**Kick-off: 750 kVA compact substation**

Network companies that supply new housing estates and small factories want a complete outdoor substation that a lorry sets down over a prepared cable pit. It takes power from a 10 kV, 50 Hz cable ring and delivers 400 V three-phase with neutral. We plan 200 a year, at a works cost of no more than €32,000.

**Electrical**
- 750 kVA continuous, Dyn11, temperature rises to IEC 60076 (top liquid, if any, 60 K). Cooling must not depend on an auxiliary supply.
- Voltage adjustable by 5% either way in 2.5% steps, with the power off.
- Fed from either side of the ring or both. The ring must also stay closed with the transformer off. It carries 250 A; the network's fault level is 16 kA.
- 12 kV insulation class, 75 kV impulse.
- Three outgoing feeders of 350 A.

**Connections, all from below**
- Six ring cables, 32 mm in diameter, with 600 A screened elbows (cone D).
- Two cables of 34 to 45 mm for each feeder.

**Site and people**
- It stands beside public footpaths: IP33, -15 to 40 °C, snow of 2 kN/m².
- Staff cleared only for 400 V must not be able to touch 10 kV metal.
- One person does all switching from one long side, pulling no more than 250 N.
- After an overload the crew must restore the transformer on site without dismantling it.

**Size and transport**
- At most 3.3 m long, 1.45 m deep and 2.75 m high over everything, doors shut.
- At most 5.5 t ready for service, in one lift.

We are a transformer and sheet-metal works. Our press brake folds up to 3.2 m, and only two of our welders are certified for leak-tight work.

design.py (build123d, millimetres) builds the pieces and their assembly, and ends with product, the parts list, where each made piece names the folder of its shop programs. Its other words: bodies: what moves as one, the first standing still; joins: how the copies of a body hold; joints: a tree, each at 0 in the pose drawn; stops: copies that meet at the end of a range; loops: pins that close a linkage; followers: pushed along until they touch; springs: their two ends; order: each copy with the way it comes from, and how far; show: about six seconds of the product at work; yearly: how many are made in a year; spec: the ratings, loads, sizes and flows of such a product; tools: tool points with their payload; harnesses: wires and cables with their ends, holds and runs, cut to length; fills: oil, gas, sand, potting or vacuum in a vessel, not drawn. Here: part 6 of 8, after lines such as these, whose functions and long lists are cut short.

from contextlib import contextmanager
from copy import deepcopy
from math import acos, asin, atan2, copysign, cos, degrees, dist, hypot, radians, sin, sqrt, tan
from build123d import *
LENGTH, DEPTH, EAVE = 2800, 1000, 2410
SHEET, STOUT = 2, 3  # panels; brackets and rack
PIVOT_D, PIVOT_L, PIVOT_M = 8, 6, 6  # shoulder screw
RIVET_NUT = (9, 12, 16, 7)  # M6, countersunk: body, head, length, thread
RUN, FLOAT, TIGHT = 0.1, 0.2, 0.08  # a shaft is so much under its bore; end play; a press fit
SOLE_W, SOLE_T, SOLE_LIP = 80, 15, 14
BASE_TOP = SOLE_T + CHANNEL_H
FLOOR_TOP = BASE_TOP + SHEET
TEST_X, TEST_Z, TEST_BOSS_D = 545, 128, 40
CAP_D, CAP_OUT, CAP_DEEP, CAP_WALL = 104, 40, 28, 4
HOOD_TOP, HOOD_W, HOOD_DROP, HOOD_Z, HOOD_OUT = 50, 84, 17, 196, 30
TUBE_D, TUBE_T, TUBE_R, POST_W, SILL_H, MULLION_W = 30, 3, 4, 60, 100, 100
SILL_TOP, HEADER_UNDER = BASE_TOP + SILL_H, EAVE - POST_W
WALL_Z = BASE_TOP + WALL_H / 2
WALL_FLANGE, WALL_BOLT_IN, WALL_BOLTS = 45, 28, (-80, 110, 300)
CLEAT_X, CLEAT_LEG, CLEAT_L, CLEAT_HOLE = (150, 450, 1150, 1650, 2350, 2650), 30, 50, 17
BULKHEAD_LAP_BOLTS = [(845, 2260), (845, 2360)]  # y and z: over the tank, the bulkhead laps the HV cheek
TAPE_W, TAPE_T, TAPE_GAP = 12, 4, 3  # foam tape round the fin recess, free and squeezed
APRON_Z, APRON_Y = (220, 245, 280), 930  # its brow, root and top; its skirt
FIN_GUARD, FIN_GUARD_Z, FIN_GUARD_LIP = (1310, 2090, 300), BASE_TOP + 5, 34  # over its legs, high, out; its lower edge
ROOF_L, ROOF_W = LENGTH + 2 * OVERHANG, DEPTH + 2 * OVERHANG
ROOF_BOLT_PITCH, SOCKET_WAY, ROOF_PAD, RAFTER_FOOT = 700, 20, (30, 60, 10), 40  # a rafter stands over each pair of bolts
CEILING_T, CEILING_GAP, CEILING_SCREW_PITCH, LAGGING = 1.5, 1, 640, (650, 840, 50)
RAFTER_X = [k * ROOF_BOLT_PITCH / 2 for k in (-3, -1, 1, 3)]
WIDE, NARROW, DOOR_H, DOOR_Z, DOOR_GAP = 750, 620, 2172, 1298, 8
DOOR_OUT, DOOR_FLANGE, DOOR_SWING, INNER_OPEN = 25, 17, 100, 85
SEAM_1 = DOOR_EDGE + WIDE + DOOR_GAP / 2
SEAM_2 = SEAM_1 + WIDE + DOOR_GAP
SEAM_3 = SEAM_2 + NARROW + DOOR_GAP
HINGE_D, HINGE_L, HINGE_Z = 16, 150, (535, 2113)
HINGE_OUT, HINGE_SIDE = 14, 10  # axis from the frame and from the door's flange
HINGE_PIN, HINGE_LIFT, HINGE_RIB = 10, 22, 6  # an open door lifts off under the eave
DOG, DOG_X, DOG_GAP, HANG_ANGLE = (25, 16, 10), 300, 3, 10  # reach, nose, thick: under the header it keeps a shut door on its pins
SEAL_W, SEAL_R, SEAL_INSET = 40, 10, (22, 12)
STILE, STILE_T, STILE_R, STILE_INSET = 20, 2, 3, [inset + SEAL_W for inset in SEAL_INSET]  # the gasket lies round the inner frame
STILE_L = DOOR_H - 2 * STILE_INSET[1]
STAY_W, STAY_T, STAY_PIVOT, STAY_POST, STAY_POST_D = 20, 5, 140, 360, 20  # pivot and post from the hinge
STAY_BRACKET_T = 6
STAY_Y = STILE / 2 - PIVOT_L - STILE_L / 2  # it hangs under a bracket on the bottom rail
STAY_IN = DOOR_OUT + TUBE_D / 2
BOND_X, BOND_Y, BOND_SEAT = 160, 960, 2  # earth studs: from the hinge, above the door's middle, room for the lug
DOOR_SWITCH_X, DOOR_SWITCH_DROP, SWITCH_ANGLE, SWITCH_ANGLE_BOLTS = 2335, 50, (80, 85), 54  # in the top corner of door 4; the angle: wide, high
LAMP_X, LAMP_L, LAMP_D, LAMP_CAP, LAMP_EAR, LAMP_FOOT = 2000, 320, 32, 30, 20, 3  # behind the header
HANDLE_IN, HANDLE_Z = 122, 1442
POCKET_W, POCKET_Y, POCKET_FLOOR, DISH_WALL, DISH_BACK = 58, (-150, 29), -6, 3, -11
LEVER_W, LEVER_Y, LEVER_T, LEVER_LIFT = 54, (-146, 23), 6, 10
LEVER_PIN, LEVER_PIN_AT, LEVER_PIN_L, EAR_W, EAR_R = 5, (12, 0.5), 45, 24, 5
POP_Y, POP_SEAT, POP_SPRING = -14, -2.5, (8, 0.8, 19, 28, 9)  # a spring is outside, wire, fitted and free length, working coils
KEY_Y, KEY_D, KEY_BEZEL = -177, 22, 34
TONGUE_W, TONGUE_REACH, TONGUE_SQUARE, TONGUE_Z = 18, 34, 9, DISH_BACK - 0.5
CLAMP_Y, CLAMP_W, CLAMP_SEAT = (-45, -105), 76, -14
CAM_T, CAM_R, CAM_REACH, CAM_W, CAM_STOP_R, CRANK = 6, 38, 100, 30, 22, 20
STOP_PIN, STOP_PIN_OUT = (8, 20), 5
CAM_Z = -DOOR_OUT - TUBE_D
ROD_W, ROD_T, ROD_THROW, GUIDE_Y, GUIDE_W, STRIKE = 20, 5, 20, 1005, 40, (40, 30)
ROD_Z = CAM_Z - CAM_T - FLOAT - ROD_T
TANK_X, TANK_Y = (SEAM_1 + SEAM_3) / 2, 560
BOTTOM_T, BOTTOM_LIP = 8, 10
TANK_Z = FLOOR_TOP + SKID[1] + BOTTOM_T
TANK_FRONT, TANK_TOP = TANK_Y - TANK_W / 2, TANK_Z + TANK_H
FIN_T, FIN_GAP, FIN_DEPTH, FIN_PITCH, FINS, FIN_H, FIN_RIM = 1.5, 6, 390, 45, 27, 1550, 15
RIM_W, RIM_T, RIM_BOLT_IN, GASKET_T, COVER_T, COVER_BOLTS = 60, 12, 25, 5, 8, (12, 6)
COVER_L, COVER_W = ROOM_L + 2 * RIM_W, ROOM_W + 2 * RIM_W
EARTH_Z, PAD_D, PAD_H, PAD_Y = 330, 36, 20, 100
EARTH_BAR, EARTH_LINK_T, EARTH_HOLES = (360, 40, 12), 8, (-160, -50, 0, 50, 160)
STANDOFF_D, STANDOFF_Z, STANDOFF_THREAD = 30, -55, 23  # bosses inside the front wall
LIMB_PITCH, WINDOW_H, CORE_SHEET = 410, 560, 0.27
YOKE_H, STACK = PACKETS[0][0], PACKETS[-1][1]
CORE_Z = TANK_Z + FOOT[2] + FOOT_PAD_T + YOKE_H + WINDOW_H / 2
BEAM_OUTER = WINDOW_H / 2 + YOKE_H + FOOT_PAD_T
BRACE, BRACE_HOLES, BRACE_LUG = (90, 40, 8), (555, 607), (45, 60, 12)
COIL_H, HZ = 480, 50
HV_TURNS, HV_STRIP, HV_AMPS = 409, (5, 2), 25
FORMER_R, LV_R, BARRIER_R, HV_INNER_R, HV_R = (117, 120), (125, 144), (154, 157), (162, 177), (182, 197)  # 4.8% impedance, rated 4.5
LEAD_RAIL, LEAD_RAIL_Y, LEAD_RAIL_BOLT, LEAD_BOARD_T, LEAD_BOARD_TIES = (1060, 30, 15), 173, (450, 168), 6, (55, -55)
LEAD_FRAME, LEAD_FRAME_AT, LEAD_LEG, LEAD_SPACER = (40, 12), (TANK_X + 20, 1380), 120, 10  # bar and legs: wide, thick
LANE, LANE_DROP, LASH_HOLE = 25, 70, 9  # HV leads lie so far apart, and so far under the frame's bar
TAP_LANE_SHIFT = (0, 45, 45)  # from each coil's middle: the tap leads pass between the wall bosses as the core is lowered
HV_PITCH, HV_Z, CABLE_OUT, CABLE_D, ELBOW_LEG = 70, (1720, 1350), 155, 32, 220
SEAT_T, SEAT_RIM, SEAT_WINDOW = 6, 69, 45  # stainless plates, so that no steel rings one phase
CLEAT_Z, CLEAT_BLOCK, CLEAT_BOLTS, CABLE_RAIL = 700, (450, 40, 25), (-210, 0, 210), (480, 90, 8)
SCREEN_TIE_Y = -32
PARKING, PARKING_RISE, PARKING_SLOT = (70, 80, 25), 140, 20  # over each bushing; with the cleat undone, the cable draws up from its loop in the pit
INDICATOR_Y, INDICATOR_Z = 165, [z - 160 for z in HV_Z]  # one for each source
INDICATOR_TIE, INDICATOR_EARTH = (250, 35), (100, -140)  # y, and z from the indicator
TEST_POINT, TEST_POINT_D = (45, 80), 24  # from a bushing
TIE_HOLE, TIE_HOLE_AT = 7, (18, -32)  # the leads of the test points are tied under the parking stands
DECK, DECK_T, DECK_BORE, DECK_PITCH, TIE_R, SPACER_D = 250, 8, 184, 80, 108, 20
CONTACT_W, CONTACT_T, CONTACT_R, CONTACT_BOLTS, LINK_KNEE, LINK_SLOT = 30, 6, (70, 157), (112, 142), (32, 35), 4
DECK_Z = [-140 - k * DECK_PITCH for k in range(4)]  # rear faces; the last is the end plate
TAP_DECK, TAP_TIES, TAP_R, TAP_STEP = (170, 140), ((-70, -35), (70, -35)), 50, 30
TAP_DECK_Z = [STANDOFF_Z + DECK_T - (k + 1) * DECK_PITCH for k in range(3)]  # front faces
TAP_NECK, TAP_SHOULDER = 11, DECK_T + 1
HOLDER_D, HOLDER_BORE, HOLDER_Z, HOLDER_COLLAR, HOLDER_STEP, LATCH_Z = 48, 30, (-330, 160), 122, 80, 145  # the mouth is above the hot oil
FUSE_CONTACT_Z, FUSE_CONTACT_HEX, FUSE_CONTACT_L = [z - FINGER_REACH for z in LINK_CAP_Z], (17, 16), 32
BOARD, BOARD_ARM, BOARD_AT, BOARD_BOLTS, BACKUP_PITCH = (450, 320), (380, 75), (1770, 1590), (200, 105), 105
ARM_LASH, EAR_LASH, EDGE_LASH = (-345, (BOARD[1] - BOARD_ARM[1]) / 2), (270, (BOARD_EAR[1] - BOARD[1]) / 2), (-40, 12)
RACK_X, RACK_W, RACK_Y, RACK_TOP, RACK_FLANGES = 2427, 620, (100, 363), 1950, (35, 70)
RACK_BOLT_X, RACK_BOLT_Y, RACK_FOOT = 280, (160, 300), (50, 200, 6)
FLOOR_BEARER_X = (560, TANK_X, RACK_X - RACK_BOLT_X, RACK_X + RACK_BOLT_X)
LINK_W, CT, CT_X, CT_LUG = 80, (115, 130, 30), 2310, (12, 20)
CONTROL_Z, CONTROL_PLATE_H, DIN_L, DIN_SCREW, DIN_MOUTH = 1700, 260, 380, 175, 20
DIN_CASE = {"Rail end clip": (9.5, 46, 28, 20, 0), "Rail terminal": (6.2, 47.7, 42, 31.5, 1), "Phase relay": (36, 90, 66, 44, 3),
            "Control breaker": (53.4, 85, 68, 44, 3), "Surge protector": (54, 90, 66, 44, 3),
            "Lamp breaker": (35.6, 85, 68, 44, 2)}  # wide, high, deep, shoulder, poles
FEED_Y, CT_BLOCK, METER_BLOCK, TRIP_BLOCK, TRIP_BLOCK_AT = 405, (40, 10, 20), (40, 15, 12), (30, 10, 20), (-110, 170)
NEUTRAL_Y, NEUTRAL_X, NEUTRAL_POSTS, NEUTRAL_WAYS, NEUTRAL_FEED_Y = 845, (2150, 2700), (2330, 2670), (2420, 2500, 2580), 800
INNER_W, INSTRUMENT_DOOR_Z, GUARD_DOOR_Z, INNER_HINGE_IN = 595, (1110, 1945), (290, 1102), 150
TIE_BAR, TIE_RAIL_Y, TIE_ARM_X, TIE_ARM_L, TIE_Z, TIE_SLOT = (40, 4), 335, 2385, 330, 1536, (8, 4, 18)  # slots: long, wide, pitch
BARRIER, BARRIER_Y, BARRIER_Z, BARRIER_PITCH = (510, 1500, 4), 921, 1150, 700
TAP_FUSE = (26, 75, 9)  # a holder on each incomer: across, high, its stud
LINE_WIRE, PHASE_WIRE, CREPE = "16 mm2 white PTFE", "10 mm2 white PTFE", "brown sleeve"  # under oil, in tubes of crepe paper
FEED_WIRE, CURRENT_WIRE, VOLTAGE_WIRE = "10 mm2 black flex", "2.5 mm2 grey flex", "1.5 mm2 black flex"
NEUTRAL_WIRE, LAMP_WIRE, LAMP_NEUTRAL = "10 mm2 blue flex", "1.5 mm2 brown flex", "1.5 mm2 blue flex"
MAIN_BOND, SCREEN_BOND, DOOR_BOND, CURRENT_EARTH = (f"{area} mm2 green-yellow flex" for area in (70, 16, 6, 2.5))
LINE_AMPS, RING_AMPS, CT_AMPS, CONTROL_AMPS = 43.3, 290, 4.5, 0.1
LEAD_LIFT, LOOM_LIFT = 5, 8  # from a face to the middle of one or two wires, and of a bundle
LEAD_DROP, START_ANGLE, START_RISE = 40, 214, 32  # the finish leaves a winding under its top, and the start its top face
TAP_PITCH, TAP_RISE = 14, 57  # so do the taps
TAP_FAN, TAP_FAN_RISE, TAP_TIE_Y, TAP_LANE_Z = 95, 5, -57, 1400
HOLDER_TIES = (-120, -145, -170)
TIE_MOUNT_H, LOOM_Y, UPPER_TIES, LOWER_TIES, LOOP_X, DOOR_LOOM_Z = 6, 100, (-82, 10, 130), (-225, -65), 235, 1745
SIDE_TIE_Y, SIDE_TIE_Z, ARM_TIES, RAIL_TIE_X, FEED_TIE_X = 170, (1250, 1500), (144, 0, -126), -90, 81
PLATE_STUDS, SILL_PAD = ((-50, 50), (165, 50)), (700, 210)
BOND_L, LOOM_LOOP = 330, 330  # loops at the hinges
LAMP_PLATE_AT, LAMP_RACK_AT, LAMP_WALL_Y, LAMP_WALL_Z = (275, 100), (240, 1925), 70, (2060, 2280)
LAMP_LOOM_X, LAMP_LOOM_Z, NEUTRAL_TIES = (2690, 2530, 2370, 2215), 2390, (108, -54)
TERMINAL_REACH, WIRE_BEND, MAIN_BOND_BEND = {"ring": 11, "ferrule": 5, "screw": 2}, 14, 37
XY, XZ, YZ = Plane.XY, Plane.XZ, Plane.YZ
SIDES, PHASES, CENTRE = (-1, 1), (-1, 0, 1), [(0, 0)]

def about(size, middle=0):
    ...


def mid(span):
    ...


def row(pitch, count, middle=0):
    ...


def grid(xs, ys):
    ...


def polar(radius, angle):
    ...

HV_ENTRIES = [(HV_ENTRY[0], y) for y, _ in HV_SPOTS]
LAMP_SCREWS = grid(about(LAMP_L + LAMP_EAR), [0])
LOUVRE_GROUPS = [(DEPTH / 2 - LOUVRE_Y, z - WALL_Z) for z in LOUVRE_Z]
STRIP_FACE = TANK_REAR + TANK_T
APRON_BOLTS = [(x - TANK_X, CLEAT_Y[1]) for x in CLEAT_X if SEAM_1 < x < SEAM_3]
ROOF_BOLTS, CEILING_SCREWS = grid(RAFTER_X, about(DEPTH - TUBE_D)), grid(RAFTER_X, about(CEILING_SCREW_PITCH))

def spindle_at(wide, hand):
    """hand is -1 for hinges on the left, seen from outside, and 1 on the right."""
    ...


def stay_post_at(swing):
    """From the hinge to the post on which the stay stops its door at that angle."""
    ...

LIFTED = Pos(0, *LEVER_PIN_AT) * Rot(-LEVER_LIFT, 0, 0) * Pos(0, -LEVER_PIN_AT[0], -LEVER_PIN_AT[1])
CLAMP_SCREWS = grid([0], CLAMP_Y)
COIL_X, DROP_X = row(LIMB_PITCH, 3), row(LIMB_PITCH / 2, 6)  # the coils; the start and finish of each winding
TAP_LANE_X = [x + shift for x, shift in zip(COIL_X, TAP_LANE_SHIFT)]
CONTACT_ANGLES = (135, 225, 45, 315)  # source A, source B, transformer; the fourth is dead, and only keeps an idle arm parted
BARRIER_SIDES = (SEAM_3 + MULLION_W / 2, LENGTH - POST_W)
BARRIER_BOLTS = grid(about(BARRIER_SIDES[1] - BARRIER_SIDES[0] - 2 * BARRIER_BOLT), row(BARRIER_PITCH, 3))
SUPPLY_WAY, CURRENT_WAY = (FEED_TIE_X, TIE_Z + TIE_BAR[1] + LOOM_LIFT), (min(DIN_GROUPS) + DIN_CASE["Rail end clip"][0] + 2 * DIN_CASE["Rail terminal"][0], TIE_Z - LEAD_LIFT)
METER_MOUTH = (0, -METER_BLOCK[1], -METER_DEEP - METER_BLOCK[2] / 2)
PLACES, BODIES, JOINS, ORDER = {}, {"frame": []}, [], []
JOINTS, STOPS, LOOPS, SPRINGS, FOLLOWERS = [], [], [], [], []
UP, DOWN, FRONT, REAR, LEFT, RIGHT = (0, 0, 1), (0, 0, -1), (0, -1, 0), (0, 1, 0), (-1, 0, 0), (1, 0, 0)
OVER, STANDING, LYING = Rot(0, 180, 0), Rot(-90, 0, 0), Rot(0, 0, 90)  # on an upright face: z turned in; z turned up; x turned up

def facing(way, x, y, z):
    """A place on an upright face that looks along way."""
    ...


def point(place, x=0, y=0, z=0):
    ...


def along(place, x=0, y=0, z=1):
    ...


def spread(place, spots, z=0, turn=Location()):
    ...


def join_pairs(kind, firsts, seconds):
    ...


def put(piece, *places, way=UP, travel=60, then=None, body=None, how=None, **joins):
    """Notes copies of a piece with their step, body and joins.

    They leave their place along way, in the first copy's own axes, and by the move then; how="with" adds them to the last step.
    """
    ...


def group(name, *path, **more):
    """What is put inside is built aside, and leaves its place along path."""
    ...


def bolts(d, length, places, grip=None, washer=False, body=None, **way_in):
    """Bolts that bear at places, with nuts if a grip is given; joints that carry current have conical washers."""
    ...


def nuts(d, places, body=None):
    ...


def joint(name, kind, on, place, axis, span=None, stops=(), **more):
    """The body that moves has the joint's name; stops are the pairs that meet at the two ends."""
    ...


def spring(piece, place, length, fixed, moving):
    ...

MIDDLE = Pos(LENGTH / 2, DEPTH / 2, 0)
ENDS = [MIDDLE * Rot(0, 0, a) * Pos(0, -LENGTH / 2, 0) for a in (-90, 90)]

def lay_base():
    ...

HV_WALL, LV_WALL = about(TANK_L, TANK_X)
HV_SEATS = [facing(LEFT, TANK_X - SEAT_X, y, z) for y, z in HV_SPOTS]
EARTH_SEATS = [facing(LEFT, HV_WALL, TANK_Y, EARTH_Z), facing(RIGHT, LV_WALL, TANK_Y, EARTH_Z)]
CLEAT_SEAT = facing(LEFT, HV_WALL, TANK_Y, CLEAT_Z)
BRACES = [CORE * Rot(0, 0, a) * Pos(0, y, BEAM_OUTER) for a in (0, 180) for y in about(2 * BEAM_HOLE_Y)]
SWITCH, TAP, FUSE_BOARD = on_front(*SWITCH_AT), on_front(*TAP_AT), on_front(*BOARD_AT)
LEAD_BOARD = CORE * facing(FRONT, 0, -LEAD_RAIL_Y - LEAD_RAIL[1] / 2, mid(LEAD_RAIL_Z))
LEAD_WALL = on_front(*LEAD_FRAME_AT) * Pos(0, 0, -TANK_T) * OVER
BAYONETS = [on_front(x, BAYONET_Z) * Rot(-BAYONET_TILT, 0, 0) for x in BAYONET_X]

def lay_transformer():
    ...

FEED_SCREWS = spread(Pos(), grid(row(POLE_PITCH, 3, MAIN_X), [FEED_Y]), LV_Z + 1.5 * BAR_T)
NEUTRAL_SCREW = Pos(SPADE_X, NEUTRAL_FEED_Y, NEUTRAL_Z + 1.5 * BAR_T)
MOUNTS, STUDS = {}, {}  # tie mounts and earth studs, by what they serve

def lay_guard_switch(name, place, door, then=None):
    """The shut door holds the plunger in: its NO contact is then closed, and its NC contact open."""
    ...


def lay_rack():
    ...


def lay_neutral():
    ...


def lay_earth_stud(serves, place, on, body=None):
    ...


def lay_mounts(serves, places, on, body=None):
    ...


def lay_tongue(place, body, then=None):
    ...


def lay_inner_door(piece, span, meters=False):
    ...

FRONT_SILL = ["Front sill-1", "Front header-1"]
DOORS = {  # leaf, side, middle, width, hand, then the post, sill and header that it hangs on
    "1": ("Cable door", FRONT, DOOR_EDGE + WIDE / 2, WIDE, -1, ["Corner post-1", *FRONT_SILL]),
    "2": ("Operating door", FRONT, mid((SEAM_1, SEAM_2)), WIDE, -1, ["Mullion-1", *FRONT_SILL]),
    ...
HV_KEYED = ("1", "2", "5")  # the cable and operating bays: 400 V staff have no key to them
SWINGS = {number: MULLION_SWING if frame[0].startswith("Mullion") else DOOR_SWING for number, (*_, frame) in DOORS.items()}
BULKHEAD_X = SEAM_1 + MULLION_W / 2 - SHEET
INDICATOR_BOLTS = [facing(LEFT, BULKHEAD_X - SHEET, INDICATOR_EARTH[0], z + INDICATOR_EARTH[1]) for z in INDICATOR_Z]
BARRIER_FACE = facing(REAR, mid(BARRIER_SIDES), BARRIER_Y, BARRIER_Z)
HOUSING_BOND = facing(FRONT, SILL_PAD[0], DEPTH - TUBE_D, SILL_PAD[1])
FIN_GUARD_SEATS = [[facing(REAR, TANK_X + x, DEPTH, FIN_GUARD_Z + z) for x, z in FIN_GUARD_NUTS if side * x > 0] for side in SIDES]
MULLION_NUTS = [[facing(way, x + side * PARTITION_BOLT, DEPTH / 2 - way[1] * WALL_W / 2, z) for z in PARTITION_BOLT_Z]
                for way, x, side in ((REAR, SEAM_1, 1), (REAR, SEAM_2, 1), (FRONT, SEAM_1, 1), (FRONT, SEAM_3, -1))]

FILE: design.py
ANGLE_NUTS = spread(Pos(DOOR_SWITCH_X, TUBE_D / 2), grid(about(SWITCH_ANGLE_BOLTS), [0]), HEADER_UNDER, OVER)
LAMP_SEAT = facing(REAR, LAMP_X, TUBE_D, EAVE - POST_W / 2)


def door_places(number):
    """The middle of the door's face, and a function for places measured from its hinges."""
    _, side, x, wide, hand, frame = DOORS[number]
    face = facing(side, x, DEPTH / 2 + side[1] * (DEPTH / 2 + DOOR_OUT), DOOR_Z)
    edge = -HINGE_SIDE - SHEET if frame[0].startswith("Mullion") else HINGE_SIDE  # between doors the hinges are concealed
    return face, lambda u, y, z: face * Pos(hand * (wide / 2 + edge - u), y, z) * STANDING


def lay_partitions():
    edge, middle = STRIP_FACE - TAPE_W / 2, mid((TANK_Z + BOTTOM_LIP, TANK_TOP))
    for way, x in ((LEFT, HV_WALL), (RIGHT, LV_WALL)):
        put("Recess seal", facing(way, x, edge, middle) * LYING, travel=TAPE_T, then=(0, TAPE_W, 0), glue=["Tank shell-1"])
    put("HV cheek", Pos(BULKHEAD_X + SHEET, 0, 0), way=LEFT, travel=TAPE_T, then=(0, 450, 0))
    with group("bulkhead", (-200, 0, 0)):
        sheet = put("Bulkhead", Pos(BULKHEAD_X, 0, 0))
        put("Live line indicator", *[facing(RIGHT, BULKHEAD_X, INDICATOR_Y, z) for z in INDICATOR_Z], snap=sheet)
        bolts(6, 12, INDICATOR_BOLTS, SHEET)
        for source, z in enumerate(INDICATOR_Z):
            lay_mounts(f"indicator {source}", [facing(LEFT, BULKHEAD_X - SHEET, INDICATOR_TIE[0], z + INDICATOR_TIE[1])], sheet)
    put("Partition", Pos(SEAM_2 + MULLION_W / 2, 0, 0), way=FRONT, travel=900)
    put("Cheek", Pos(SEAM_3 - MULLION_W / 2, 0, 0), way=RIGHT, travel=TAPE_T, then=(0, 450, 0))


def lay_recess():
    """With the two cheeks, these shut the bays off from the outside air round the fins."""
    put("Apron seal", facing(REAR, TANK_X, STRIP_FACE, mid(APRON_Z[1:])), travel=FIN_DEPTH, glue=["Tank rear strip-1"])
    put("Rear apron", Pos(TANK_X, 0, 0), way=REAR, travel=FIN_DEPTH)
    bolts(8, 16, spread(Pos(TANK_X, 0, 0), APRON_BOLTS, FLOOR_TOP + SHEET))
    put("Rim seal", facing(REAR, TANK_X, TANK_Y + COVER_W / 2, TANK_TOP + RIM_T / 2), way=REAR, travel=EAVE - TANK_TOP, glue=["Long rim-2"])


def lay_fin_guard():
    put("Fin guard", Pos(TANK_X, DEPTH, FIN_GUARD_Z), way=REAR, travel=FIN_DEPTH)
    nuts(8, [seat * Pos(0, 0, STOUT) for seats in FIN_GUARD_SEATS for seat in seats])


def lay_frame_side(y, top, sills, mullions):
    """The front or the rear of the frame: mullions are (x, the way that their drilled face looks, the side of its holes)."""
    header = put(top, Pos(LENGTH / 2, y, EAVE - POST_W / 2))
    posts = put("Corner post", *[Pos(x, y, mid((BASE_TOP, EAVE))) * Rot(0, 90, 0) for x in about(LENGTH - POST_W, LENGTH / 2)], way=REAR, weld=header)
    uprights = []
    for x, look, side in mullions:
        uprights += put("Mullion", Plane((x, y, mid((SILL_TOP, HEADER_UNDER))), Vector(look).cross(Vector(side)), side).location, way=REAR, weld=header)
    for k, (piece, xs) in enumerate(sills.items()):
        ends = posts + uprights if len(sills) == 1 else [posts[k], uprights[k]]
        sill = put(piece, Pos(mid(xs), y, BASE_TOP + SILL_H / 2), way=REAR, weld=ends)
        turn = Rot(0, 0, 180 * (y > DEPTH / 2))
        put("Sill cleat", *[Pos(x, y, FLOOR_TOP) * turn * Pos(0, TUBE_D / 2, 0) for x in CLEAT_X if xs[0] < x < xs[1]], way=REAR, weld=sill)
    return posts, header + uprights


def lay_rivet_nuts(tubes, places):
    for tube, seats in zip(tubes, places, strict=True):
        put("Rivet nut", *seats, travel=RIVET_NUT[2] + 4, crimp=[tube])


def lay_housing():
    with group("housing", (0, 0, EAVE)):
        front, _ = lay_frame_side(TUBE_D / 2, "Front header", {"Front sill": (0, LENGTH)}, [(SEAM_1, REAR, RIGHT), (SEAM_2, REAR, RIGHT)])
        rails = put("End rail", *[end * Pos(0, POST_W / 2, EAVE - TUBE_D / 2) * Rot(90, 0, 0) for end in ENDS], way=REAR)
        with group("rear frame", (0, 100, 0)):
            sills = {"HV rear sill": (POST_W, SEAM_1 + MULLION_W / 2), "LV rear sill": (SEAM_3 - MULLION_W / 2, LENGTH - POST_W)}
            rear, recess = lay_frame_side(DEPTH - TUBE_D / 2, "Rear header", sills, [(SEAM_1, FRONT, RIGHT), (SEAM_3, FRONT, LEFT)])
            put("Rear panel", Pos(TANK_X, DEPTH - TUBE_D, HEADER_UNDER), way=FRONT, weld=recess[:1])
        join_pairs("weld", rails + rails, front + rear)
        for number, (leaf, _, _, wide, hand, (post, sill, header)) in DOORS.items():
            face, hinged = door_places(number)
            put("Hinge pin", *[hinged(0, z - DOOR_Z, HINGE_OUT - DOOR_OUT) * LYING for z in HINGE_Z], way=LEFT, weld=[post])
            put("Stay post", hinged(stay_post_at(SWINGS[number]), SILL_TOP - DOOR_Z, -STAY_IN), weld=[sill])
            lay_earth_stud(f"door {number}", hinged(BOND_X, HEADER_UNDER - DOOR_Z, -STAY_IN) * OVER, [header])
            if leaf != "LV passive door":
                for side, z, member in ((1, HEADER_UNDER, header), (-1, SILL_TOP, sill)):
                    spot = spindle_at(wide, hand)[0] - side * hand * CRANK, z + side * (TUBE_R + STRIKE[1] / 2) - DOOR_Z
                    put("Rod strike", face * Pos(*spot, CAM_Z) * OVER, weld=[member])
        for angle, upright in ((180, recess[2]), (0, rear[1])):
            edge = BARRIER_FACE * Rot(0, 0, angle) * Pos((BARRIER_SIDES[0] - BARRIER_SIDES[1]) / 2, 0, 0)
            put("Barrier bracket", *spread(edge, grid([0], row(BARRIER_PITCH, 3))), way=RIGHT, weld=[upright])
        for upright, seats in zip(recess[1:], FIN_GUARD_SEATS):
            put("Guard stud", *seats, weld=[upright])
        for k, (way, x) in enumerate(((LEFT, 0), (RIGHT, LENGTH))):
            face = facing(way, x, DEPTH / 2, WALL_Z)
            wall = put("End wall", face, weld=[front[k], rear[k], rails[k]])
            put("Insect screen", *spread(face, LOUVRE_GROUPS, -SHEET, OVER), weld=wall)  # spot welds
        put("Earth pad", HOUSING_BOND, weld=["HV rear sill-1"])
        put("Rain hood", facing(FRONT, TEST_X, 0, HOOD_Z), weld=FRONT_SILL[:1])
        lay_rivet_nuts([f"Mullion-{k + 1}" for k in range(len(MULLION_NUTS))], MULLION_NUTS)
        lay_rivet_nuts(FRONT_SILL[1:] * 2, (ANGLE_NUTS, spread(LAMP_SEAT, LAMP_SCREWS)))
    bolts(8, 16, [cleat * Pos(0, CLEAT_HOLE, STOUT) for cleat in PLACES["Sill cleat"]])
    for end in ENDS:
        bolts(8, 16, spread(end, grid(WALL_BOLTS, [WALL_BOLT_IN]), FLOOR_TOP), then=along(end, 0, POST_W, 0))
    for seats in MULLION_NUTS:
        bolts(6, 20, [seat * Pos(0, 0, SHEET) for seat in seats])
    bolts(6, 12, [facing(RIGHT, BULKHEAD_X + SHEET, y, z) for y, z in BULKHEAD_LAP_BOLTS], 2 * SHEET)
    bolts(12, 16, [HOUSING_BOND * Pos(0, 0, PAD_H)])
    put("Rear barrier", BARRIER_FACE, travel=150)
    bolts(6, 12, spread(BARRIER_FACE, BARRIER_BOLTS, BARRIER[2]))
    put("Earth test cap", facing(FRONT, TEST_X, -CAP_OUT, TEST_Z))
    put("Cap screw", facing(FRONT, TEST_X, -CAP_OUT, TEST_Z))


def lay_lamp():
    seat = facing(FRONT, DOOR_SWITCH_X, 0, HEADER_UNDER - DOOR_SWITCH_DROP)
    put("Door switch angle", seat)
    bolts(6, 20, [nut * Pos(0, 0, STOUT) for nut in ANGLE_NUTS])
    lay_guard_switch("door switch", seat, "LV active door-1")
    put("Bay lamp", LAMP_SEAT)
    bolts(6, 20, spread(LAMP_SEAT, LAMP_SCREWS, LAMP_FOOT))
    lay_mounts("lamp", [facing(LEFT, LENGTH - SHEET, LAMP_WALL_Y, z) for z in LAMP_WALL_Z], ["End wall-2"])
    lay_mounts("lamp", [facing(REAR, x, TUBE_D, LAMP_LOOM_Z) * LYING for x in LAMP_LOOM_X], ["Front header-1"])


def lay_handle(number, place):
    """Escutcheon, key cylinder, spindle and lever, as they go on the door before it is hung."""
    door, handle, lever, key = (f"{part} {number}" for part in ("door", "handle", "lever", "key"))
    put("Handle gasket", place, body=door)
    plate = put("Escutcheon", place, travel=70, body=door)
    put("Handle clamp", place, way=DOWN, body=door)
    bolts(5, 10, spread(place, CLAMP_SCREWS, CLAMP_SEAT - SHEET, OVER), body=door)
    stop = put("Pin 8x20", place * Pos(0, CAM_STOP_R, CAM_Z - STOP_PIN_OUT), way=DOWN, body=door, press=plate)
    barrel = place * Pos(0, KEY_Y, 0)
    lock = "HV key" if number in HV_KEYED else "Key"
    cylinder = put(f"{lock} cylinder", barrel, body=door) + put(f"{lock} plug", barrel, body=key, how="with")
    put("Lock nut", barrel * Pos(0, 0, -SHEET) * OVER, body=door)
    lay_tongue(barrel * Pos(0, 0, TONGUE_Z), key)
    with group(handle, along(place, z=80)):
        spindle = put("Handle spindle", place, body=handle)
        put("O-ring", place * Pos(0, 0, 2 * DISH_BACK), way=DOWN, body=handle)
        spring("Lever spring", place * Pos(0, POP_Y, POP_SEAT), POP_SPRING[2], handle, lever)
        grip = put("Handle lever", place * LIFTED, body=lever)
        put("Lever pin", place * Pos(-LEVER_PIN_L / 2, *LEVER_PIN_AT) * Rot(0, 90, 0), way=DOWN, body=handle, press=spindle)
    return plate, stop, cylinder, spindle, grip


def lay_lock(number, place, hand, parts):
    """Cam and rods, fitted from inside once the door hangs."""
    door, handle, lever, key = (f"{part} {number}" for part in ("door", "handle", "lever", "key"))
    plate, stop, cylinder, spindle, grip = parts
    over_barrier = along(place, hand * CAM_REACH, BARRIER_PITCH, 0) if DOORS[number][0] == "LV rear door" else None
    cam = put("Lock cam", place * Pos(0, 0, CAM_Z - CAM_T / 2) * Rot(0, 90 + 90 * hand, 0), way=(0, 0, hand), travel=20, then=over_barrier, body=handle)
    bolts(8, 16, [place * Pos(0, 0, CAM_Z - CAM_T) * OVER], body=handle, travel=22, then=over_barrier or along(place, hand * CAM_REACH, 0, 0))
    joint(handle, "hinge", door, place, (0, 0, hand), (0, 90), [cam + stop] * 2, holds_by=[f"O-ring-{len(PLACES['O-ring'])}", *plate])
    joint(lever, "hinge", handle, place * Pos(0, *LEVER_PIN_AT), RIGHT, (0, LEVER_LIFT), [grip + spindle, grip + plate])
    joint(key, "hinge", door, place * Pos(0, KEY_Y, 0), UP, (0, 90), after={lever: LEVER_LIFT}, holds_by=cylinder)
    for side, piece in ((1, "Upper lock rod"), (-1, "Lower lock rod")):
        name, crank = f"{piece.lower()} {number}", place * Pos(-side * hand * CRANK, side * CRANK, ROD_Z)
        put(piece, crank * Rot(0, 0, 90 - 90 * side), way=FRONT, travel=100, body=name)
        put("Shoulder screw", crank * Pos(0, 0, ROD_T + FLOAT) * OVER, travel=22, body=handle)
        joint(name, "hinge", handle, crank * Pos(0, 0, ROD_T / 2), UP)
        guide = point(crank, 0, side * (GUIDE_Y - CRANK) + DOOR_Z - HANDLE_Z, ROD_T / 2)
        LOOPS.append({"type": "slot", "between": [name, door], "at": guide, "axis": along(place), "along": list(UP)})


def lay_gasket(face, wide, pieces, edges, door, leaf):
    """The strips are primed and stuck to the coated leaf with contact cement, and their mitres are bonded into one frame."""
    level = []
    for piece, side in zip(pieces, SIDES):
        level += put(piece, face * Pos(0, side * (STILE_L + SEAL_W) / 2, -SHEET) * OVER * Rot(0, 0, 90 - 90 * side), body=door, glue=leaf)
    for edge in edges:
        place = face * Pos(edge * (wide / 2 - SEAL_INSET[0] - SEAL_W / 2), 0, -SHEET) * OVER * Rot(0, 0, 90 * edge)
        put("Upright seal", place, body=door, glue=leaf + level)
    return level


def lay_door(number):
    piece, _, _, wide, hand, (post, sill, _) = DOORS[number]
    (face, hinged), door, stay = door_places(number), f"door {number}", f"stay {number}"
    spindle, locked, size = face * Pos(*spindle_at(wide, hand)), piece != "LV passive door", "Wide" if wide == WIDE else "Narrow"
    hinges = [hinged(0, z - DOOR_Z, HINGE_OUT - DOOR_OUT) for z in HINGE_Z]
    pivot, pin = hinged(STAY_PIVOT, STAY_Y, -STAY_IN), hinged(stay_post_at(SWINGS[number]), STAY_Y, -STAY_IN)
    with group(door, (0, 0, HINGE_LIFT + 1), along(face, z=150), turn={"at": point(hinges[0]), "axis": [0, 0, hand], "angle": HANG_ANGLE}):
        leaf = put(piece, face, body=door)
        inside = dict(body=door, weld=leaf, how={"from": along(face, z=-1), "travel": 60})
        rib_left = (hand < 0) == post.startswith("Mullion")
        put("Hinge barrel", *[p * Rot(0, 0, 180 * rib_left) for p in hinges], **inside)
        stiles = put("Door stile", *spread(face, grid(about(wide - 2 * STILE_INSET[0] - STILE), [0]), -SHEET - STILE / 2, LYING), **inside)
        lay_earth_stud(door, face * Pos(hand * (wide / 2 - STILE_INSET[0] - STILE), BOND_Y, -SHEET - STILE / 2) * Rot(0, -90 * hand, 0), [stiles[hand > 0]], door)
        rails = put(f"{size} door rail", *spread(face, grid([0], about(STILE_L - STILE)), -SHEET - STILE / 2), **inside)
        put("Stay bracket", pivot * Pos(0, 0, PIVOT_L + STAY_BRACKET_T), **{**inside, "weld": rails[:1]})
        put("Door dog", hinged(DOG_X, STILE_L / 2, -SHEET - STILE) * YZ.location, **{**inside, "weld": rails[1:]})
        if locked:
            put("Rod guide", *[face * Pos(spindle_at(wide, hand)[0] - s * hand * CRANK, s * GUIDE_Y, 0) * Rot(0, 0, 90 - 90 * s) for s in SIDES], **inside)
        else:
            put("Astragal", face * Pos(wide / 2, 0, 0), **{**inside, "weld": stiles[1:]})
        seals = lay_gasket(face, wide, [f"{size} seal"] * 2 if locked else ["Passive foot seal", "Passive head seal"], SIDES if locked else [hand], door, leaf)
        parts = lay_handle(number, spindle) if locked else None
        arm = put("Door stay", pivot * Rot(0, 0, 90 + 90 * hand), how=inside["how"], body=stay)
        put("Shoulder screw", pivot * Pos(0, 0, PIVOT_L) * OVER, travel=20, body=door)
    screw = put("Shoulder screw", pin, travel=20, then=along(face, z=-DOOR_OUT if locked else -POST_W))
    joint(door, "hinge", "frame", hinges[0], (0, 0, hand), (0, SWINGS[number]), [[seals[0], sill], arm + screw], holds_by=[*arm, f"Stay post-{number}"],
          after={f"handle {number}": 90} if locked else {"handle 4": 90, "door 4": DOOR_SWING})
    joint(stay, "hinge", door, pivot, UP)
    LOOPS.append({"type": "slot", "between": [stay, "frame"], "at": point(pin, z=STAY_T / 2), "axis": list(UP), "along": list(RIGHT)})
    if locked:
        lay_lock(number, spindle, hand, parts)

def lay_roof():
    """The open shell is welded and then coated, and the ceiling is coated by itself. Only then is it lagged and screwed in."""
    roof, end_bay = MIDDLE * Pos(0, 0, EAVE), RAFTER_X[-1] + ROOF_BOLT_PITCH / 2 - LAGGING[0] / 4
    with group("roof", (0, 0, 200)):
        skin = put("Roof skin", roof)
        put("Roof gable", *[roof * facing(RIGHT, x, 0, 0) for x in about(ROOF_L - SHEET)], way=FRONT, travel=120, weld=skin)
        for k, x in enumerate(RAFTER_X):
            with group(f"rafter {k + 1}", (0, 0, -120)):
                rafter = put("Rafter", roof * Pos(x, 0, 0), weld=skin)  # stitch welds
                put("Roof pad", *spread(roof, ROOF_BOLTS[2 * k:2 * k + 2], CEILING_T + SHEET), weld=rafter)
                put("Clinch nut", *spread(roof, CEILING_SCREWS[2 * k:2 * k + 2], CEILING_T + SHEET), press=rafter)
        with group("ceiling", (0, 0, -120)):
            ceiling = put("Ceiling", roof)
            put("Roof lagging", *spread(roof, grid(row(ROOF_BOLT_PITCH, 3), [0]), CEILING_T), glue=ceiling)
            put("End lagging", *spread(roof, grid(about(2 * end_bay), [0]), CEILING_T), glue=ceiling)
        bolts(6, 12, spread(roof, CEILING_SCREWS, 0, OVER))
    bolts(8, 16, spread(roof, ROOF_BOLTS, -TUBE_T, OVER), travel=POST_W + 15)  # from inside, through the open doors


def lay_cable_ends():
    put("Cable elbow", *HV_SEATS, travel=100)
    clamp = CLEAT_SEAT * Pos(0, 0, SEAT_T + CABLE_OUT)
    put("Cable cleat", clamp * OVER, way=DOWN)
    put("Cable cleat", clamp)
    bolts(8, 60, spread(clamp, grid(CLEAT_BOLTS, [0]), CLEAT_BLOCK[2]))


lay_base()
lay_transformer()
lay_rack()
lay_neutral()
lay_inner_door("Guard door", GUARD_DOOR_Z)
lay_inner_door("Instrument door", INSTRUMENT_DOOR_Z, meters=True)
lay_partitions()
lay_cable_ends()
lay_housing()
lay_recess()
lay_lamp()
for door_number in DOORS:
    lay_door(door_number)
lay_roof()
lay_fin_guard()


# ---------------------------------------------------------------- wiring
# 10 kV ring, 290 A: six cables, elbows, bushings and ring links to the load switch.
# 10 kV, 43.3 A: switch leads, bayonet fuses, fuse leads, backup fuses, line leads to the delta; tap leads to the tap changer.
# 400 V, 1083 A: bars from the star through the main breaker to three feeder breakers; the neutral is earthed once.
# The feeders are laid on site, through the blanked glands to the bolts of the breakers' lower pads and of the neutral bar.
# 400 V control, from a 40 A fuse on each incomer: surge arrester, and control breaker C10 to the phase relay, the selector and the voltmeter.
# 230 V, 5 W: from L3 and the neutral through breaker B6 to the bay lamp, which the switch of door 4 lights as the door opens.
# Trip: L1 and L2 hold the main breaker's undervoltage release through the phase relay's contact and the guard door's switch, in series.
# Either contact opening, or the loss of that supply, trips it.
# 5 A: three current transformers through test terminals to the ammeters, their common earthed once.
# Live-line indicators: one for each source, from the test points of its elbows to earth. Earth: screens, core, base, housing, rack and each door.
HARNESSES = []


def place_of(copy):
    piece, _, number = copy.rpartition("-")
    return PLACES[piece][int(number) - 1]


def copy_at(piece, spot):
    return f"{piece}-{1 + min(range(len(PLACES[piece])), key=lambda k: dist(point(PLACES[piece][k]), spot))}"


def bent_length(way, radius):
    legs = [Vector(b) - Vector(a) for a, b in zip(way, way[1:])]
    turns = [radians(a.get_angle(b)) for a, b in zip(legs, legs[1:])]
    return sum(leg.length for leg in legs) - radius * sum(2 * tan(turn / 2) - turn for turn in turns)


class Harness:
    """Terminals are placed in the axes of the copy that carries them, ties and ways in the product's."""

    def __init__(self, name, after):
        self.ends, self.holds, self.runs, self.wires, self.cables = {}, {}, [], [], []
        HARNESSES.append({"name": name, "after": after, **vars(self)})

    def end(self, name, copy, by, spot, out, row=RIGHT, **more):
        place = place_of(copy)
        self.ends[name] = {"on": copy, "by": by, "at": point(place, *spot), "out": along(place, *Vector(out).normalized()), "row": along(place, *row), **more}
        return name

    def lug(self, name, copy, d, out, z=0, axis=UP):
        """A ring terminal on a bolt or stud; out is in the product's axes."""
        self.end(name, copy, f"ring M{d}", (0, 0, z), UP, axis)
        self.ends[name]["out"] = along(Pos(), *Vector(out).normalized())
        return name

    def terminals(self, name, copies, side, poles=None):
        """Ferrules in the top (1) or bottom (-1) of a rail device, or of a row of rail terminals."""
        wide, high, _, _, ways = DIN_CASE[copies[0].rpartition("-")[0]]
        pitch = wide / ways * (2 if poles == 2 else 1)
        return self.end(name, copies[0], "ferrule", (wide * (len(copies) - 1) / 2, side * high / 2, DIN_MOUTH), (0, side, 0), pitch=pitch)

    def hold(self, at, way, **by):
        name = f"t{len(self.holds) + 1}"
        self.holds[name] = {**by, "at": list(at), "along": list(way)}
        return name

    def mounts(self, serves):
        return [self.hold(point(place_of(copy), z=TIE_MOUNT_H + LEAD_LIFT), along(place_of(copy), *REAR), tie=copy) for copy in MOUNTS[serves]]

    def later(self, step):
        """The ends and holds so far are made fast at that step."""
        for entry in (self.ends | self.holds).values():
            entry["after"] = step

    def at(self, name):
        return (self.ends | self.holds)[name]["at"]

    def run(self, *stops, bend=WIRE_BEND, dressed=True, **more):
        """Ends and holds by name, with the corners of the way between them; each stretch is cut to its way."""
        via, way = [stops[0]], []
        for stop in stops[1:]:
            if isinstance(stop, str):
                crimped = sum(TERMINAL_REACH.get(self.ends[name]["by"].split()[0], 0) for name in (via[-1], stop) if name in self.ends)
                via, way = [*via, round(bent_length([self.at(via[-1]), *way, self.at(stop)], bend) - crimped), *way, stop], []
            else:
                way.append([round(v, 1) for v in stop])
        self.runs.append({"via": via, "dressed": dressed, **more})

    def loop(self, start, length, finish, **more):
        self.runs.append({"via": [start, length, finish], **more})

    def wire(self, net, size, amps, *pins):
        """One wire from each pin to the next."""
        pins = [pin if "." in pin else pin + ".1" for pin in pins]
        self.wires += [[net, a, b, size, amps] for a, b in zip(pins, pins[1:])]


def board_ties(loom, x, lift):
    """The upper and the lower tie of a lead that comes down the lead board."""
    return [loom.hold(point(LEAD_BOARD, x, y, LEAD_BOARD_T + lift), UP, tie="Lead board-1") for y in LEAD_BOARD_TIES]


def wire_switch_lead(k, phase):
    loom = Harness(f"Switch lead {phase}", "@bayonet C")
    bolt = copy_at("Bus bolt M10x35", point(SWITCH, *polar(CONTACT_BOLTS[1], CONTACT_ANGLES[2]), DECK_Z[k]))
    hub, fuse = loom.lug("switch", bolt, 10, UP), loom.lug("bayonet", f"Fuse contact-{2 * k + 1}", 8, (FRONT, DOWN, REAR)[k], FUSE_CONTACT_HEX[1])
    (x, y, _), (fuse_x, _, z) = loom.at(hub), loom.at(fuse)
    loom.run(hub, *([] if phase == "B" else [(x, y, z), (fuse_x, y, z)]), fuse, cover=CREPE)
    loom.wire(f"HV {phase}", LINE_WIRE, LINE_AMPS, hub, fuse)


def wire_fuse_lead(k, phase):
    loom, z = Harness(f"Fuse lead {phase}", "@bayonet C"), BOARD_AT[1] + (1 - k) * BACKUP_PITCH
    bayonet = loom.lug("bayonet", f"Fuse contact-{2 * k + 2}", 8, FRONT, FUSE_CONTACT_HEX[1])
    backup = loom.lug("backup", copy_at("Bus bolt M8x25", (TANK_X, TANK_FRONT, z)), 8, LEFT)
    under = [point(place, 0, -HOLDER_D / 2 - LEAD_LIFT, HOLDER_TIES[k]) for place in BAYONETS]
    ties = [loom.hold(under[n], RIGHT, by="tape", on=f"Fuse holder-{n + 1}") for n in range(k + 1, 3)]  # woven glass tape
    arm = loom.hold(point(FUSE_BOARD, ARM_LASH[0], ARM_LASH[1] + (1 - k) * LANE, STANDOFF_Z - DECK_T - LEAD_LIFT), RIGHT, tie="Fuse board-1")
    x, (_, y, lane) = loom.at(backup)[0] - (k + 1.5) * LANE, loom.at(arm)
    loom.run(bayonet, (loom.at(bayonet)[0], *under[k][1:]), *ties, arm, (x, y, lane), (x, y, z), backup, cover=CREPE)
    loom.wire(f"HV {phase} fused", LINE_WIRE, LINE_AMPS, bayonet, backup)


def wire_line_lead(k, phase):
    """Each line feeds the start of its own winding and the finish of the one before: Dyn11. It is welded on and lashed before tanking."""
    loom, z = Harness(f"Line lead {phase}", "Lead board-1"), BOARD_AT[1] + (1 - k) * BACKUP_PITCH
    backup = loom.lug("backup", copy_at("Bus bolt M8x25", (LV_WALL, TANK_FRONT, z)), 8, (3, 1, 0))
    ear = loom.hold(point(FUSE_BOARD, EAR_LASH[0] + (1 - k) * LANE, EAR_LASH[1], STANDOFF_Z - DECK_T - LEAD_LIFT), UP, tie="Fuse board-1")
    drops = {"start": 2 * k, "finish": (2 * k - 1) % 6}
    lane = LEAD_WALL * Pos(0, (k - 1) * LANE - LANE_DROP, LEAD_SPACER + LEAD_FRAME[1] + LEAD_LIFT)
    legs = {n: loom.hold(point(lane, -DROP_X[n]), RIGHT, tie="Lead frame-1") for n in range(5, min(drops.values()) - 1, -1)}
    (x, y, _), (_, lane_y, lane_z) = loom.at(ear), point(lane)
    loom.run(backup, (x, y + LOOM_LIFT, z), ear, (x, lane_y, lane_z), *legs.values(), cover=CREPE)
    loom.later("@backup fuses")
    for name, n in drops.items():
        ties, top = board_ties(loom, DROP_X[n], LEAD_LIFT), CORE_Z + COIL_H / 2
        x, y, _ = loom.at(ties[0])
        if name == "start":
            u, v, _ = loom.at(loom.end(name, f"HV inner winding-{n // 2 + 1}", "weld", (*polar(mid(HV_INNER_R), START_ANGLE), COIL_H), UP))
            way = [(x, y, loom.at(ties[1])[2] - LANE), (u, y, top + START_RISE), (u, v, top + START_RISE)]
        else:
            angle, way = degrees(asin((DROP_X[n] - COIL_X[n // 2]) / HV_R[1])) - 90, [(x, y, top)]
            loom.end(name, f"HV winding-{n // 2 + 1}", "weld", (*polar(HV_R[1], angle), COIL_H - LEAD_DROP), (0, -1, 1))
        loom.run(legs[n], (x, y, lane_z), *ties, *way, name, cover=CREPE)
        loom.wire(f"HV {phase} line", PHASE_WIRE, HV_AMPS, backup, name)


def wire_tap_leads(k, phase):
    """They are welded on and lashed before tanking; they come up beside the deck, and fan out to its studs."""
    loom, side, halves = Harness(f"Tap leads {phase}", "Lead board-1"), 1 if k else -1, ("inner", "outer")
    back = TAP * Pos(0, 0, TAP_DECK_Z[k] - DECK_T)
    edge = loom.hold(point(back, side * (TAP_DECK[0] / 2 + LOOM_LIFT), TAP_TIE_Y), UP, tie=f"Tap deck-{k + 1}")
    for n, angle in enumerate(row(TAP_STEP, 6, 90)):
        stud, passed = loom.lug(f"stud {n + 1}", f"Tap stud-{6 * k + n + 1}", 6, along(back, *polar(1, angle), 0), -TAP_SHOULDER, DOWN), n if k else 5 - n
        loom.run(stud, *(point(back, *polar(TAP_FAN, angle - side * m * TAP_STEP), -LEAD_LIFT - m * TAP_FAN_RISE) for m in range(passed + 1)), edge)
        loom.wire(f"{phase} tap {n + 1}", PHASE_WIRE, HV_AMPS, stud, f"{halves[n % 2]}.{n // 2 + 1}")
    way = [(*loom.at(edge)[:2], TAP_LANE_Z)]
    if phase == "C":  # the longest hangs under the fuse board
        under = FUSE_BOARD * Pos(EDGE_LASH[0], -BOARD[1] / 2 - LOOM_LIFT, STANDOFF_Z - DECK_T / 2)
        way += [point(under, -LANE), loom.hold(point(under), RIGHT, tie="Fuse board-1"), point(under, LANE)]
    loom.later("@tap changer")
    ties = board_ties(loom, TAP_LANE_X[k], LOOM_LIFT)
    x, y, _ = loom.at(ties[0])
    loom.run(edge, *way, (x, y + LANE, TAP_LANE_Z - LANE), (x, y, CORE_Z + BEAM_OUTER), *ties, cover=CREPE)
    for name, piece, radius, middle in zip(halves, ("HV inner winding", "HV winding"), map(mid, (HV_INNER_R, HV_R)), about(3 * TAP_PITCH)):
        coil, tabs = f"{piece}-{k + 1}", [polar(radius, degrees(u / radius) - 90) for u in row(TAP_PITCH, 3, middle)]
        pins = {str(n + 1): point(place_of(coil), *tab, COIL_H) for n, tab in enumerate(tabs)}
        loom.end(name, coil, "weld", (*tabs[1], COIL_H), (TAP_LANE_SHIFT[k] - middle, y - TANK_Y + radius, TAP_RISE), pins=pins)
        loom.run(ties[1], (x, y, CORE_Z + COIL_H / 2 + TAP_RISE), name, cover=CREPE)


def bond(name, after, size, first, second, *way, length=0):
    """An earth wire between two lugs, each (bolt or stud, its size, the way out, the height of its seat)."""
    loom = Harness(f"Bond {name}", after)
    ends = loom.lug("a", *first), loom.lug("b", *second)
    loom.loop(ends[0], length, ends[1]) if length else loom.run(ends[0], *way, ends[1], bend=MAIN_BOND_BEND)
    loom.wire("PE", size, 0, *ends)


def earth_bolt(bar, hole):
    return copy_at("Bus bolt M12x25", point(EARTH_SEATS[bar], EARTH_HOLES[hole], 0, PAD_H))


def wire_earths():
    loom, brace = Harness("Core earth", "Bolt M12x30-4"), copy_at("Bolt M12x30", point(BRACES[2], BRACE_HOLES[0]))
    # The lead is soldered to a copper tab that is clamped between the yoke's sheets; the tab is not drawn
    ends = loom.end("core", "Core yoke-2", "solder", (-LIMB_PITCH - YOKE_H / 4, -YOKE_H / 2, 0), (-1, -1, 1)), loom.lug("clamp", brace, 12, RIGHT)
    loom.run(*ends)
    loom.wire("PE", PHASE_WIRE, 0, *ends)
    floor = copy_at("Bolt M8x16", (FLOOR_BEARER_X[0], RACK_BOLT_Y[1], FLOOR_TOP))
    (x, y, _), low = point(place_of(earth_bolt(0, -1))), FLOOR_TOP + LOOM_LIFT
    bond("base", "@bulkhead", MAIN_BOND, (earth_bolt(0, -1), 12, DOWN), (floor, 8, RIGHT), (x - LOOM_LIFT, y, low), (x - LOOM_LIFT, RACK_BOLT_Y[1], low))
    sill, over = copy_at("Bolt M12x16", point(HOUSING_BOND)), point(HOUSING_BOND, 0, EARTH_Z - SILL_PAD[1], PAD_H + LOOM_LIFT)
    bond("housing", sill, MAIN_BOND, (earth_bolt(0, 0), 12, REAR), (sill, 12, UP), over)
    for door in ("guard door", "instrument door", *(f"door {number}" for number in DOORS)):
        fixed, moving = STUDS[door]
        out = DOWN if door.endswith("door") else along(door_places(door[-1])[0], -DOORS[door[-1]][4], -1, 0)
        bond(door, "@" + door, DOOR_BOND, (fixed, 6, out, 1), (moving, 6, DOWN, 1), length=BOND_L)


def wire_cable_bay():
    """Ring cables, and the earths of their screens."""
    for k, (x, y) in enumerate(HV_ENTRIES):
        name = f"{'ABC'[k // 2]}{k % 2 + 1}"
        loom = Harness(f"Ring cable {name}", "Cable cleat-1")
        elbow = loom.end("elbow", f"Cable elbow-{k + 1}", "screw", (0, -ELBOW_LEG, CABLE_OUT), FRONT, fitted_in_place=True)
        loom.ends["trench"] = {"by": "open", "at": [x, y, SOLE_T], "out": list(UP)}
        loom.run(elbow, loom.hold((x, y, CLEAT_Z), UP, by="Cable cleat-1"), "trench", dressed=False)
        loom.cables.append({"kind": "1x240 screened XLPE cable 12 kV", "d": CABLE_D, "from": elbow, "to": "trench",
                            "cores": [[f"ring {name}", "1", "1", "black", RING_AMPS]]})
    behind = SEAT_T + CABLE_OUT - CLEAT_BLOCK[2] - CABLE_RAIL[2] - LOOM_LIFT
    for side, elbows, hole in ((1, (1, 2, 3), 3), (-1, (4, 5, 6), 1)):
        loom = Harness(f"Screen earths {elbows[0]} to {elbows[2]}", "Cable elbow-6")
        rail = loom.hold(point(CLEAT_SEAT, side * HV_PITCH, SCREEN_TIE_Y, behind), UP, tie="Cable rail-1")
        fork = loom.hold(point(CLEAT_SEAT, side * HV_PITCH, CABLE_RAIL[1] / 2, behind), UP)
        loom.run(fork, rail, loom.lug("bar", earth_bolt(0, hole), 12, UP))
        for k in elbows:
            screen = loom.end(f"screen {k}", f"Cable elbow-{k}", "lead", (0, -ELBOW_LEG, CABLE_OUT - CABLE_D / 2 - LEAD_LIFT), FRONT)
            loom.run(screen, (loom.at(rail)[0], loom.at(screen)[1], HV_Z[1] - 2 * ELBOW_LEG), (*loom.at(rail)[:2], CLEAT_Z + CABLE_RAIL[1]), fork, dressed=False)
            loom.wire("PE", SCREEN_BOND, 0, screen, "bar")


def wire_indicator(source):
    loom = Harness(f"Indicator leads {source + 1}", "Cable elbow-6")
    stands, under = [f"Parking stand-{2 * k + source + 1}" for k in range(3)], (TIE_HOLE_AT[0], -PARKING[1] / 2 - LEAD_LIFT, PARKING[2] - STOUT / 2)
    ties, (last,) = [loom.hold(point(place_of(stand), *under), REAR, tie=stand) for stand in stands], loom.mounts(f"indicator {source}")
    indicator = loom.end("indicator", f"Live line indicator-{source + 1}", "ferrule", METER_MOUTH, FRONT, pitch=METER_BLOCK[0] / 4)
    (x, y, z), top = loom.at(last), loom.at(ties[0])[2]
    loom.run(*ties[::-1], (x, y + LANE, top), (x, y, top - LANE), last, (x, y, z - 5 * LANE), (*loom.at(indicator)[:2], z - 5 * LANE), indicator)
    for k, phase in enumerate("ABC"):
        test = loom.end(f"test point {phase}", f"Cable elbow-{2 * k + source + 1}", "lead", (0, *TEST_POINT), REAR)
        loom.run(test, (*loom.at(test)[:2], top), Vector(loom.at(ties[k])) + Vector(0, 3 * LANE, 0), ties[k])
        loom.cables.append({"kind": "1x0.25 screened cable", "d": 2.8, "from": test, "to": indicator,
                            "cores": [[f"live {phase}{source + 1}", "1", str(k + 2), "white", 0]]})
    earth = loom.lug("earth", copy_at("Bolt M6x12", point(INDICATOR_BOLTS[source])), 6, REAR)
    loom.run(indicator, (*loom.at(indicator)[:2], loom.at(earth)[2]), point(INDICATOR_BOLTS[source], -LANE, 0, LEAD_LIFT), earth)
    loom.wire("PE", CURRENT_EARTH, 0, indicator, earth)


CT_TERMINALS, TRIP_TERMINALS = [[f"Rail terminal-{k}" for k in numbers] for numbers in ((1, 2, 3, 4), (5, 6, 7))]


def wire_control_supply():
    loom = Harness("Control supply", copy_at("Bolt M6x12", point(NEUTRAL_SCREW)))
    rail = loom.hold((RACK_X + SUPPLY_WAY[0], TIE_RAIL_Y, SUPPLY_WAY[1]), REAR, tie="Tie rail-1")
    fork = loom.hold(Vector(loom.at(rail)) - Vector(0, 3 * LANE, 0), REAR)
    loom.run(rail, fork)
    for name, device in (("arrester", "Surge protector-1"), ("breaker", "Control breaker-1"), ("lamp breaker", "Lamp breaker-1")):
        loom.terminals(name, [device], -1)
        loom.run(fork, (*loom.at(name)[:2], loom.at(rail)[2]), name)
    for k, screw in enumerate(FEED_SCREWS, 1):
        fuse = loom.end(f"fuse {k}", f"Tap fuse-{k}", "ferrule", (0, 0, TAP_FUSE[1]), UP)
        loom.run(fuse, point(screw, z=TAP_FUSE[1] + LANE), (loom.at(rail)[0], FEED_Y, loom.at(rail)[2]), rail)
        loom.wire(f"L{k}", FEED_WIRE, CONTROL_AMPS, fuse, f"arrester.{k}", f"breaker.{k}")
    loom.wire("L3", FEED_WIRE, CONTROL_AMPS, "breaker.3", "lamp breaker.1")
    neutral, over = loom.lug("neutral", copy_at("Bolt M6x12", point(NEUTRAL_SCREW)), 6, RIGHT), loom.at(rail)[2]
    ties = [loom.hold(point(place_of("Tie arm-1"), u, 0, TIE_BAR[1] + LEAD_LIFT), REAR, tie="Tie arm-1") for u in NEUTRAL_TIES]
    loom.run(neutral, point(NEUTRAL_SCREW, 2 * LANE, 0, LEAD_LIFT), (TIE_ARM_X, NEUTRAL_FEED_Y, over), *ties,
             (TIE_ARM_X, FEED_Y, over), (loom.at(rail)[0], FEED_Y, over), rail)
    loom.wire("N", NEUTRAL_WIRE, CONTROL_AMPS, neutral, "lamp breaker.2")
    loom = Harness("Arrester earth", "@control rail")
    ends = loom.terminals("arrester", ["Surge protector-1"], 1), loom.lug("stud", STUDS["control plate"][1], 6, (-1, 0, 1), 1)
    loom.run(ends[0], Vector(loom.at(ends[0])) + Vector(0, 0, LANE), Vector(loom.at(ends[1])) + Vector(-LANE, -LEAD_LIFT, LANE), ends[1])
    loom.wire("PE", DOOR_BOND, 0, *ends)


def wire_current_loom():
    loom, under = Harness("Current loom", "@incomer C"), CURRENT_WAY[1]
    ties = [loom.hold(point(place_of("Tie arm-1"), u, 0, -LEAD_LIFT), REAR, tie="Tie arm-1") for u in ARM_TIES]
    rail = loom.hold((RACK_X + RAIL_TIE_X, TIE_RAIL_Y, under), RIGHT, tie="Tie rail-1")
    x, y, _ = loom.at(loom.terminals("terminals", CT_TERMINALS, -1))
    loom.run(*ties, (TIE_ARM_X, TIE_RAIL_Y, under), rail, (x, TIE_RAIL_Y, under), (x, y, under), "terminals")
    for k, tie in enumerate(ties[::-1], 1):
        ct = loom.end(f"CT {k}", f"Current transformer-{k}", "ferrule", (0, CT[1] / 2 + CT_BLOCK[1], CT[2] / 2), REAR, pitch=CT_BLOCK[0] / 2)
        loom.run(ct, (TIE_ARM_X, loom.at(ct)[1], under), tie)
        loom.wire(f"I{k}", CURRENT_WIRE, CT_AMPS, f"{ct}.1", f"terminals.{k}")
    loom.wire("I common", CURRENT_WIRE, CT_AMPS, "CT 3.2", "CT 2.2", "CT 1.2", "terminals.4")
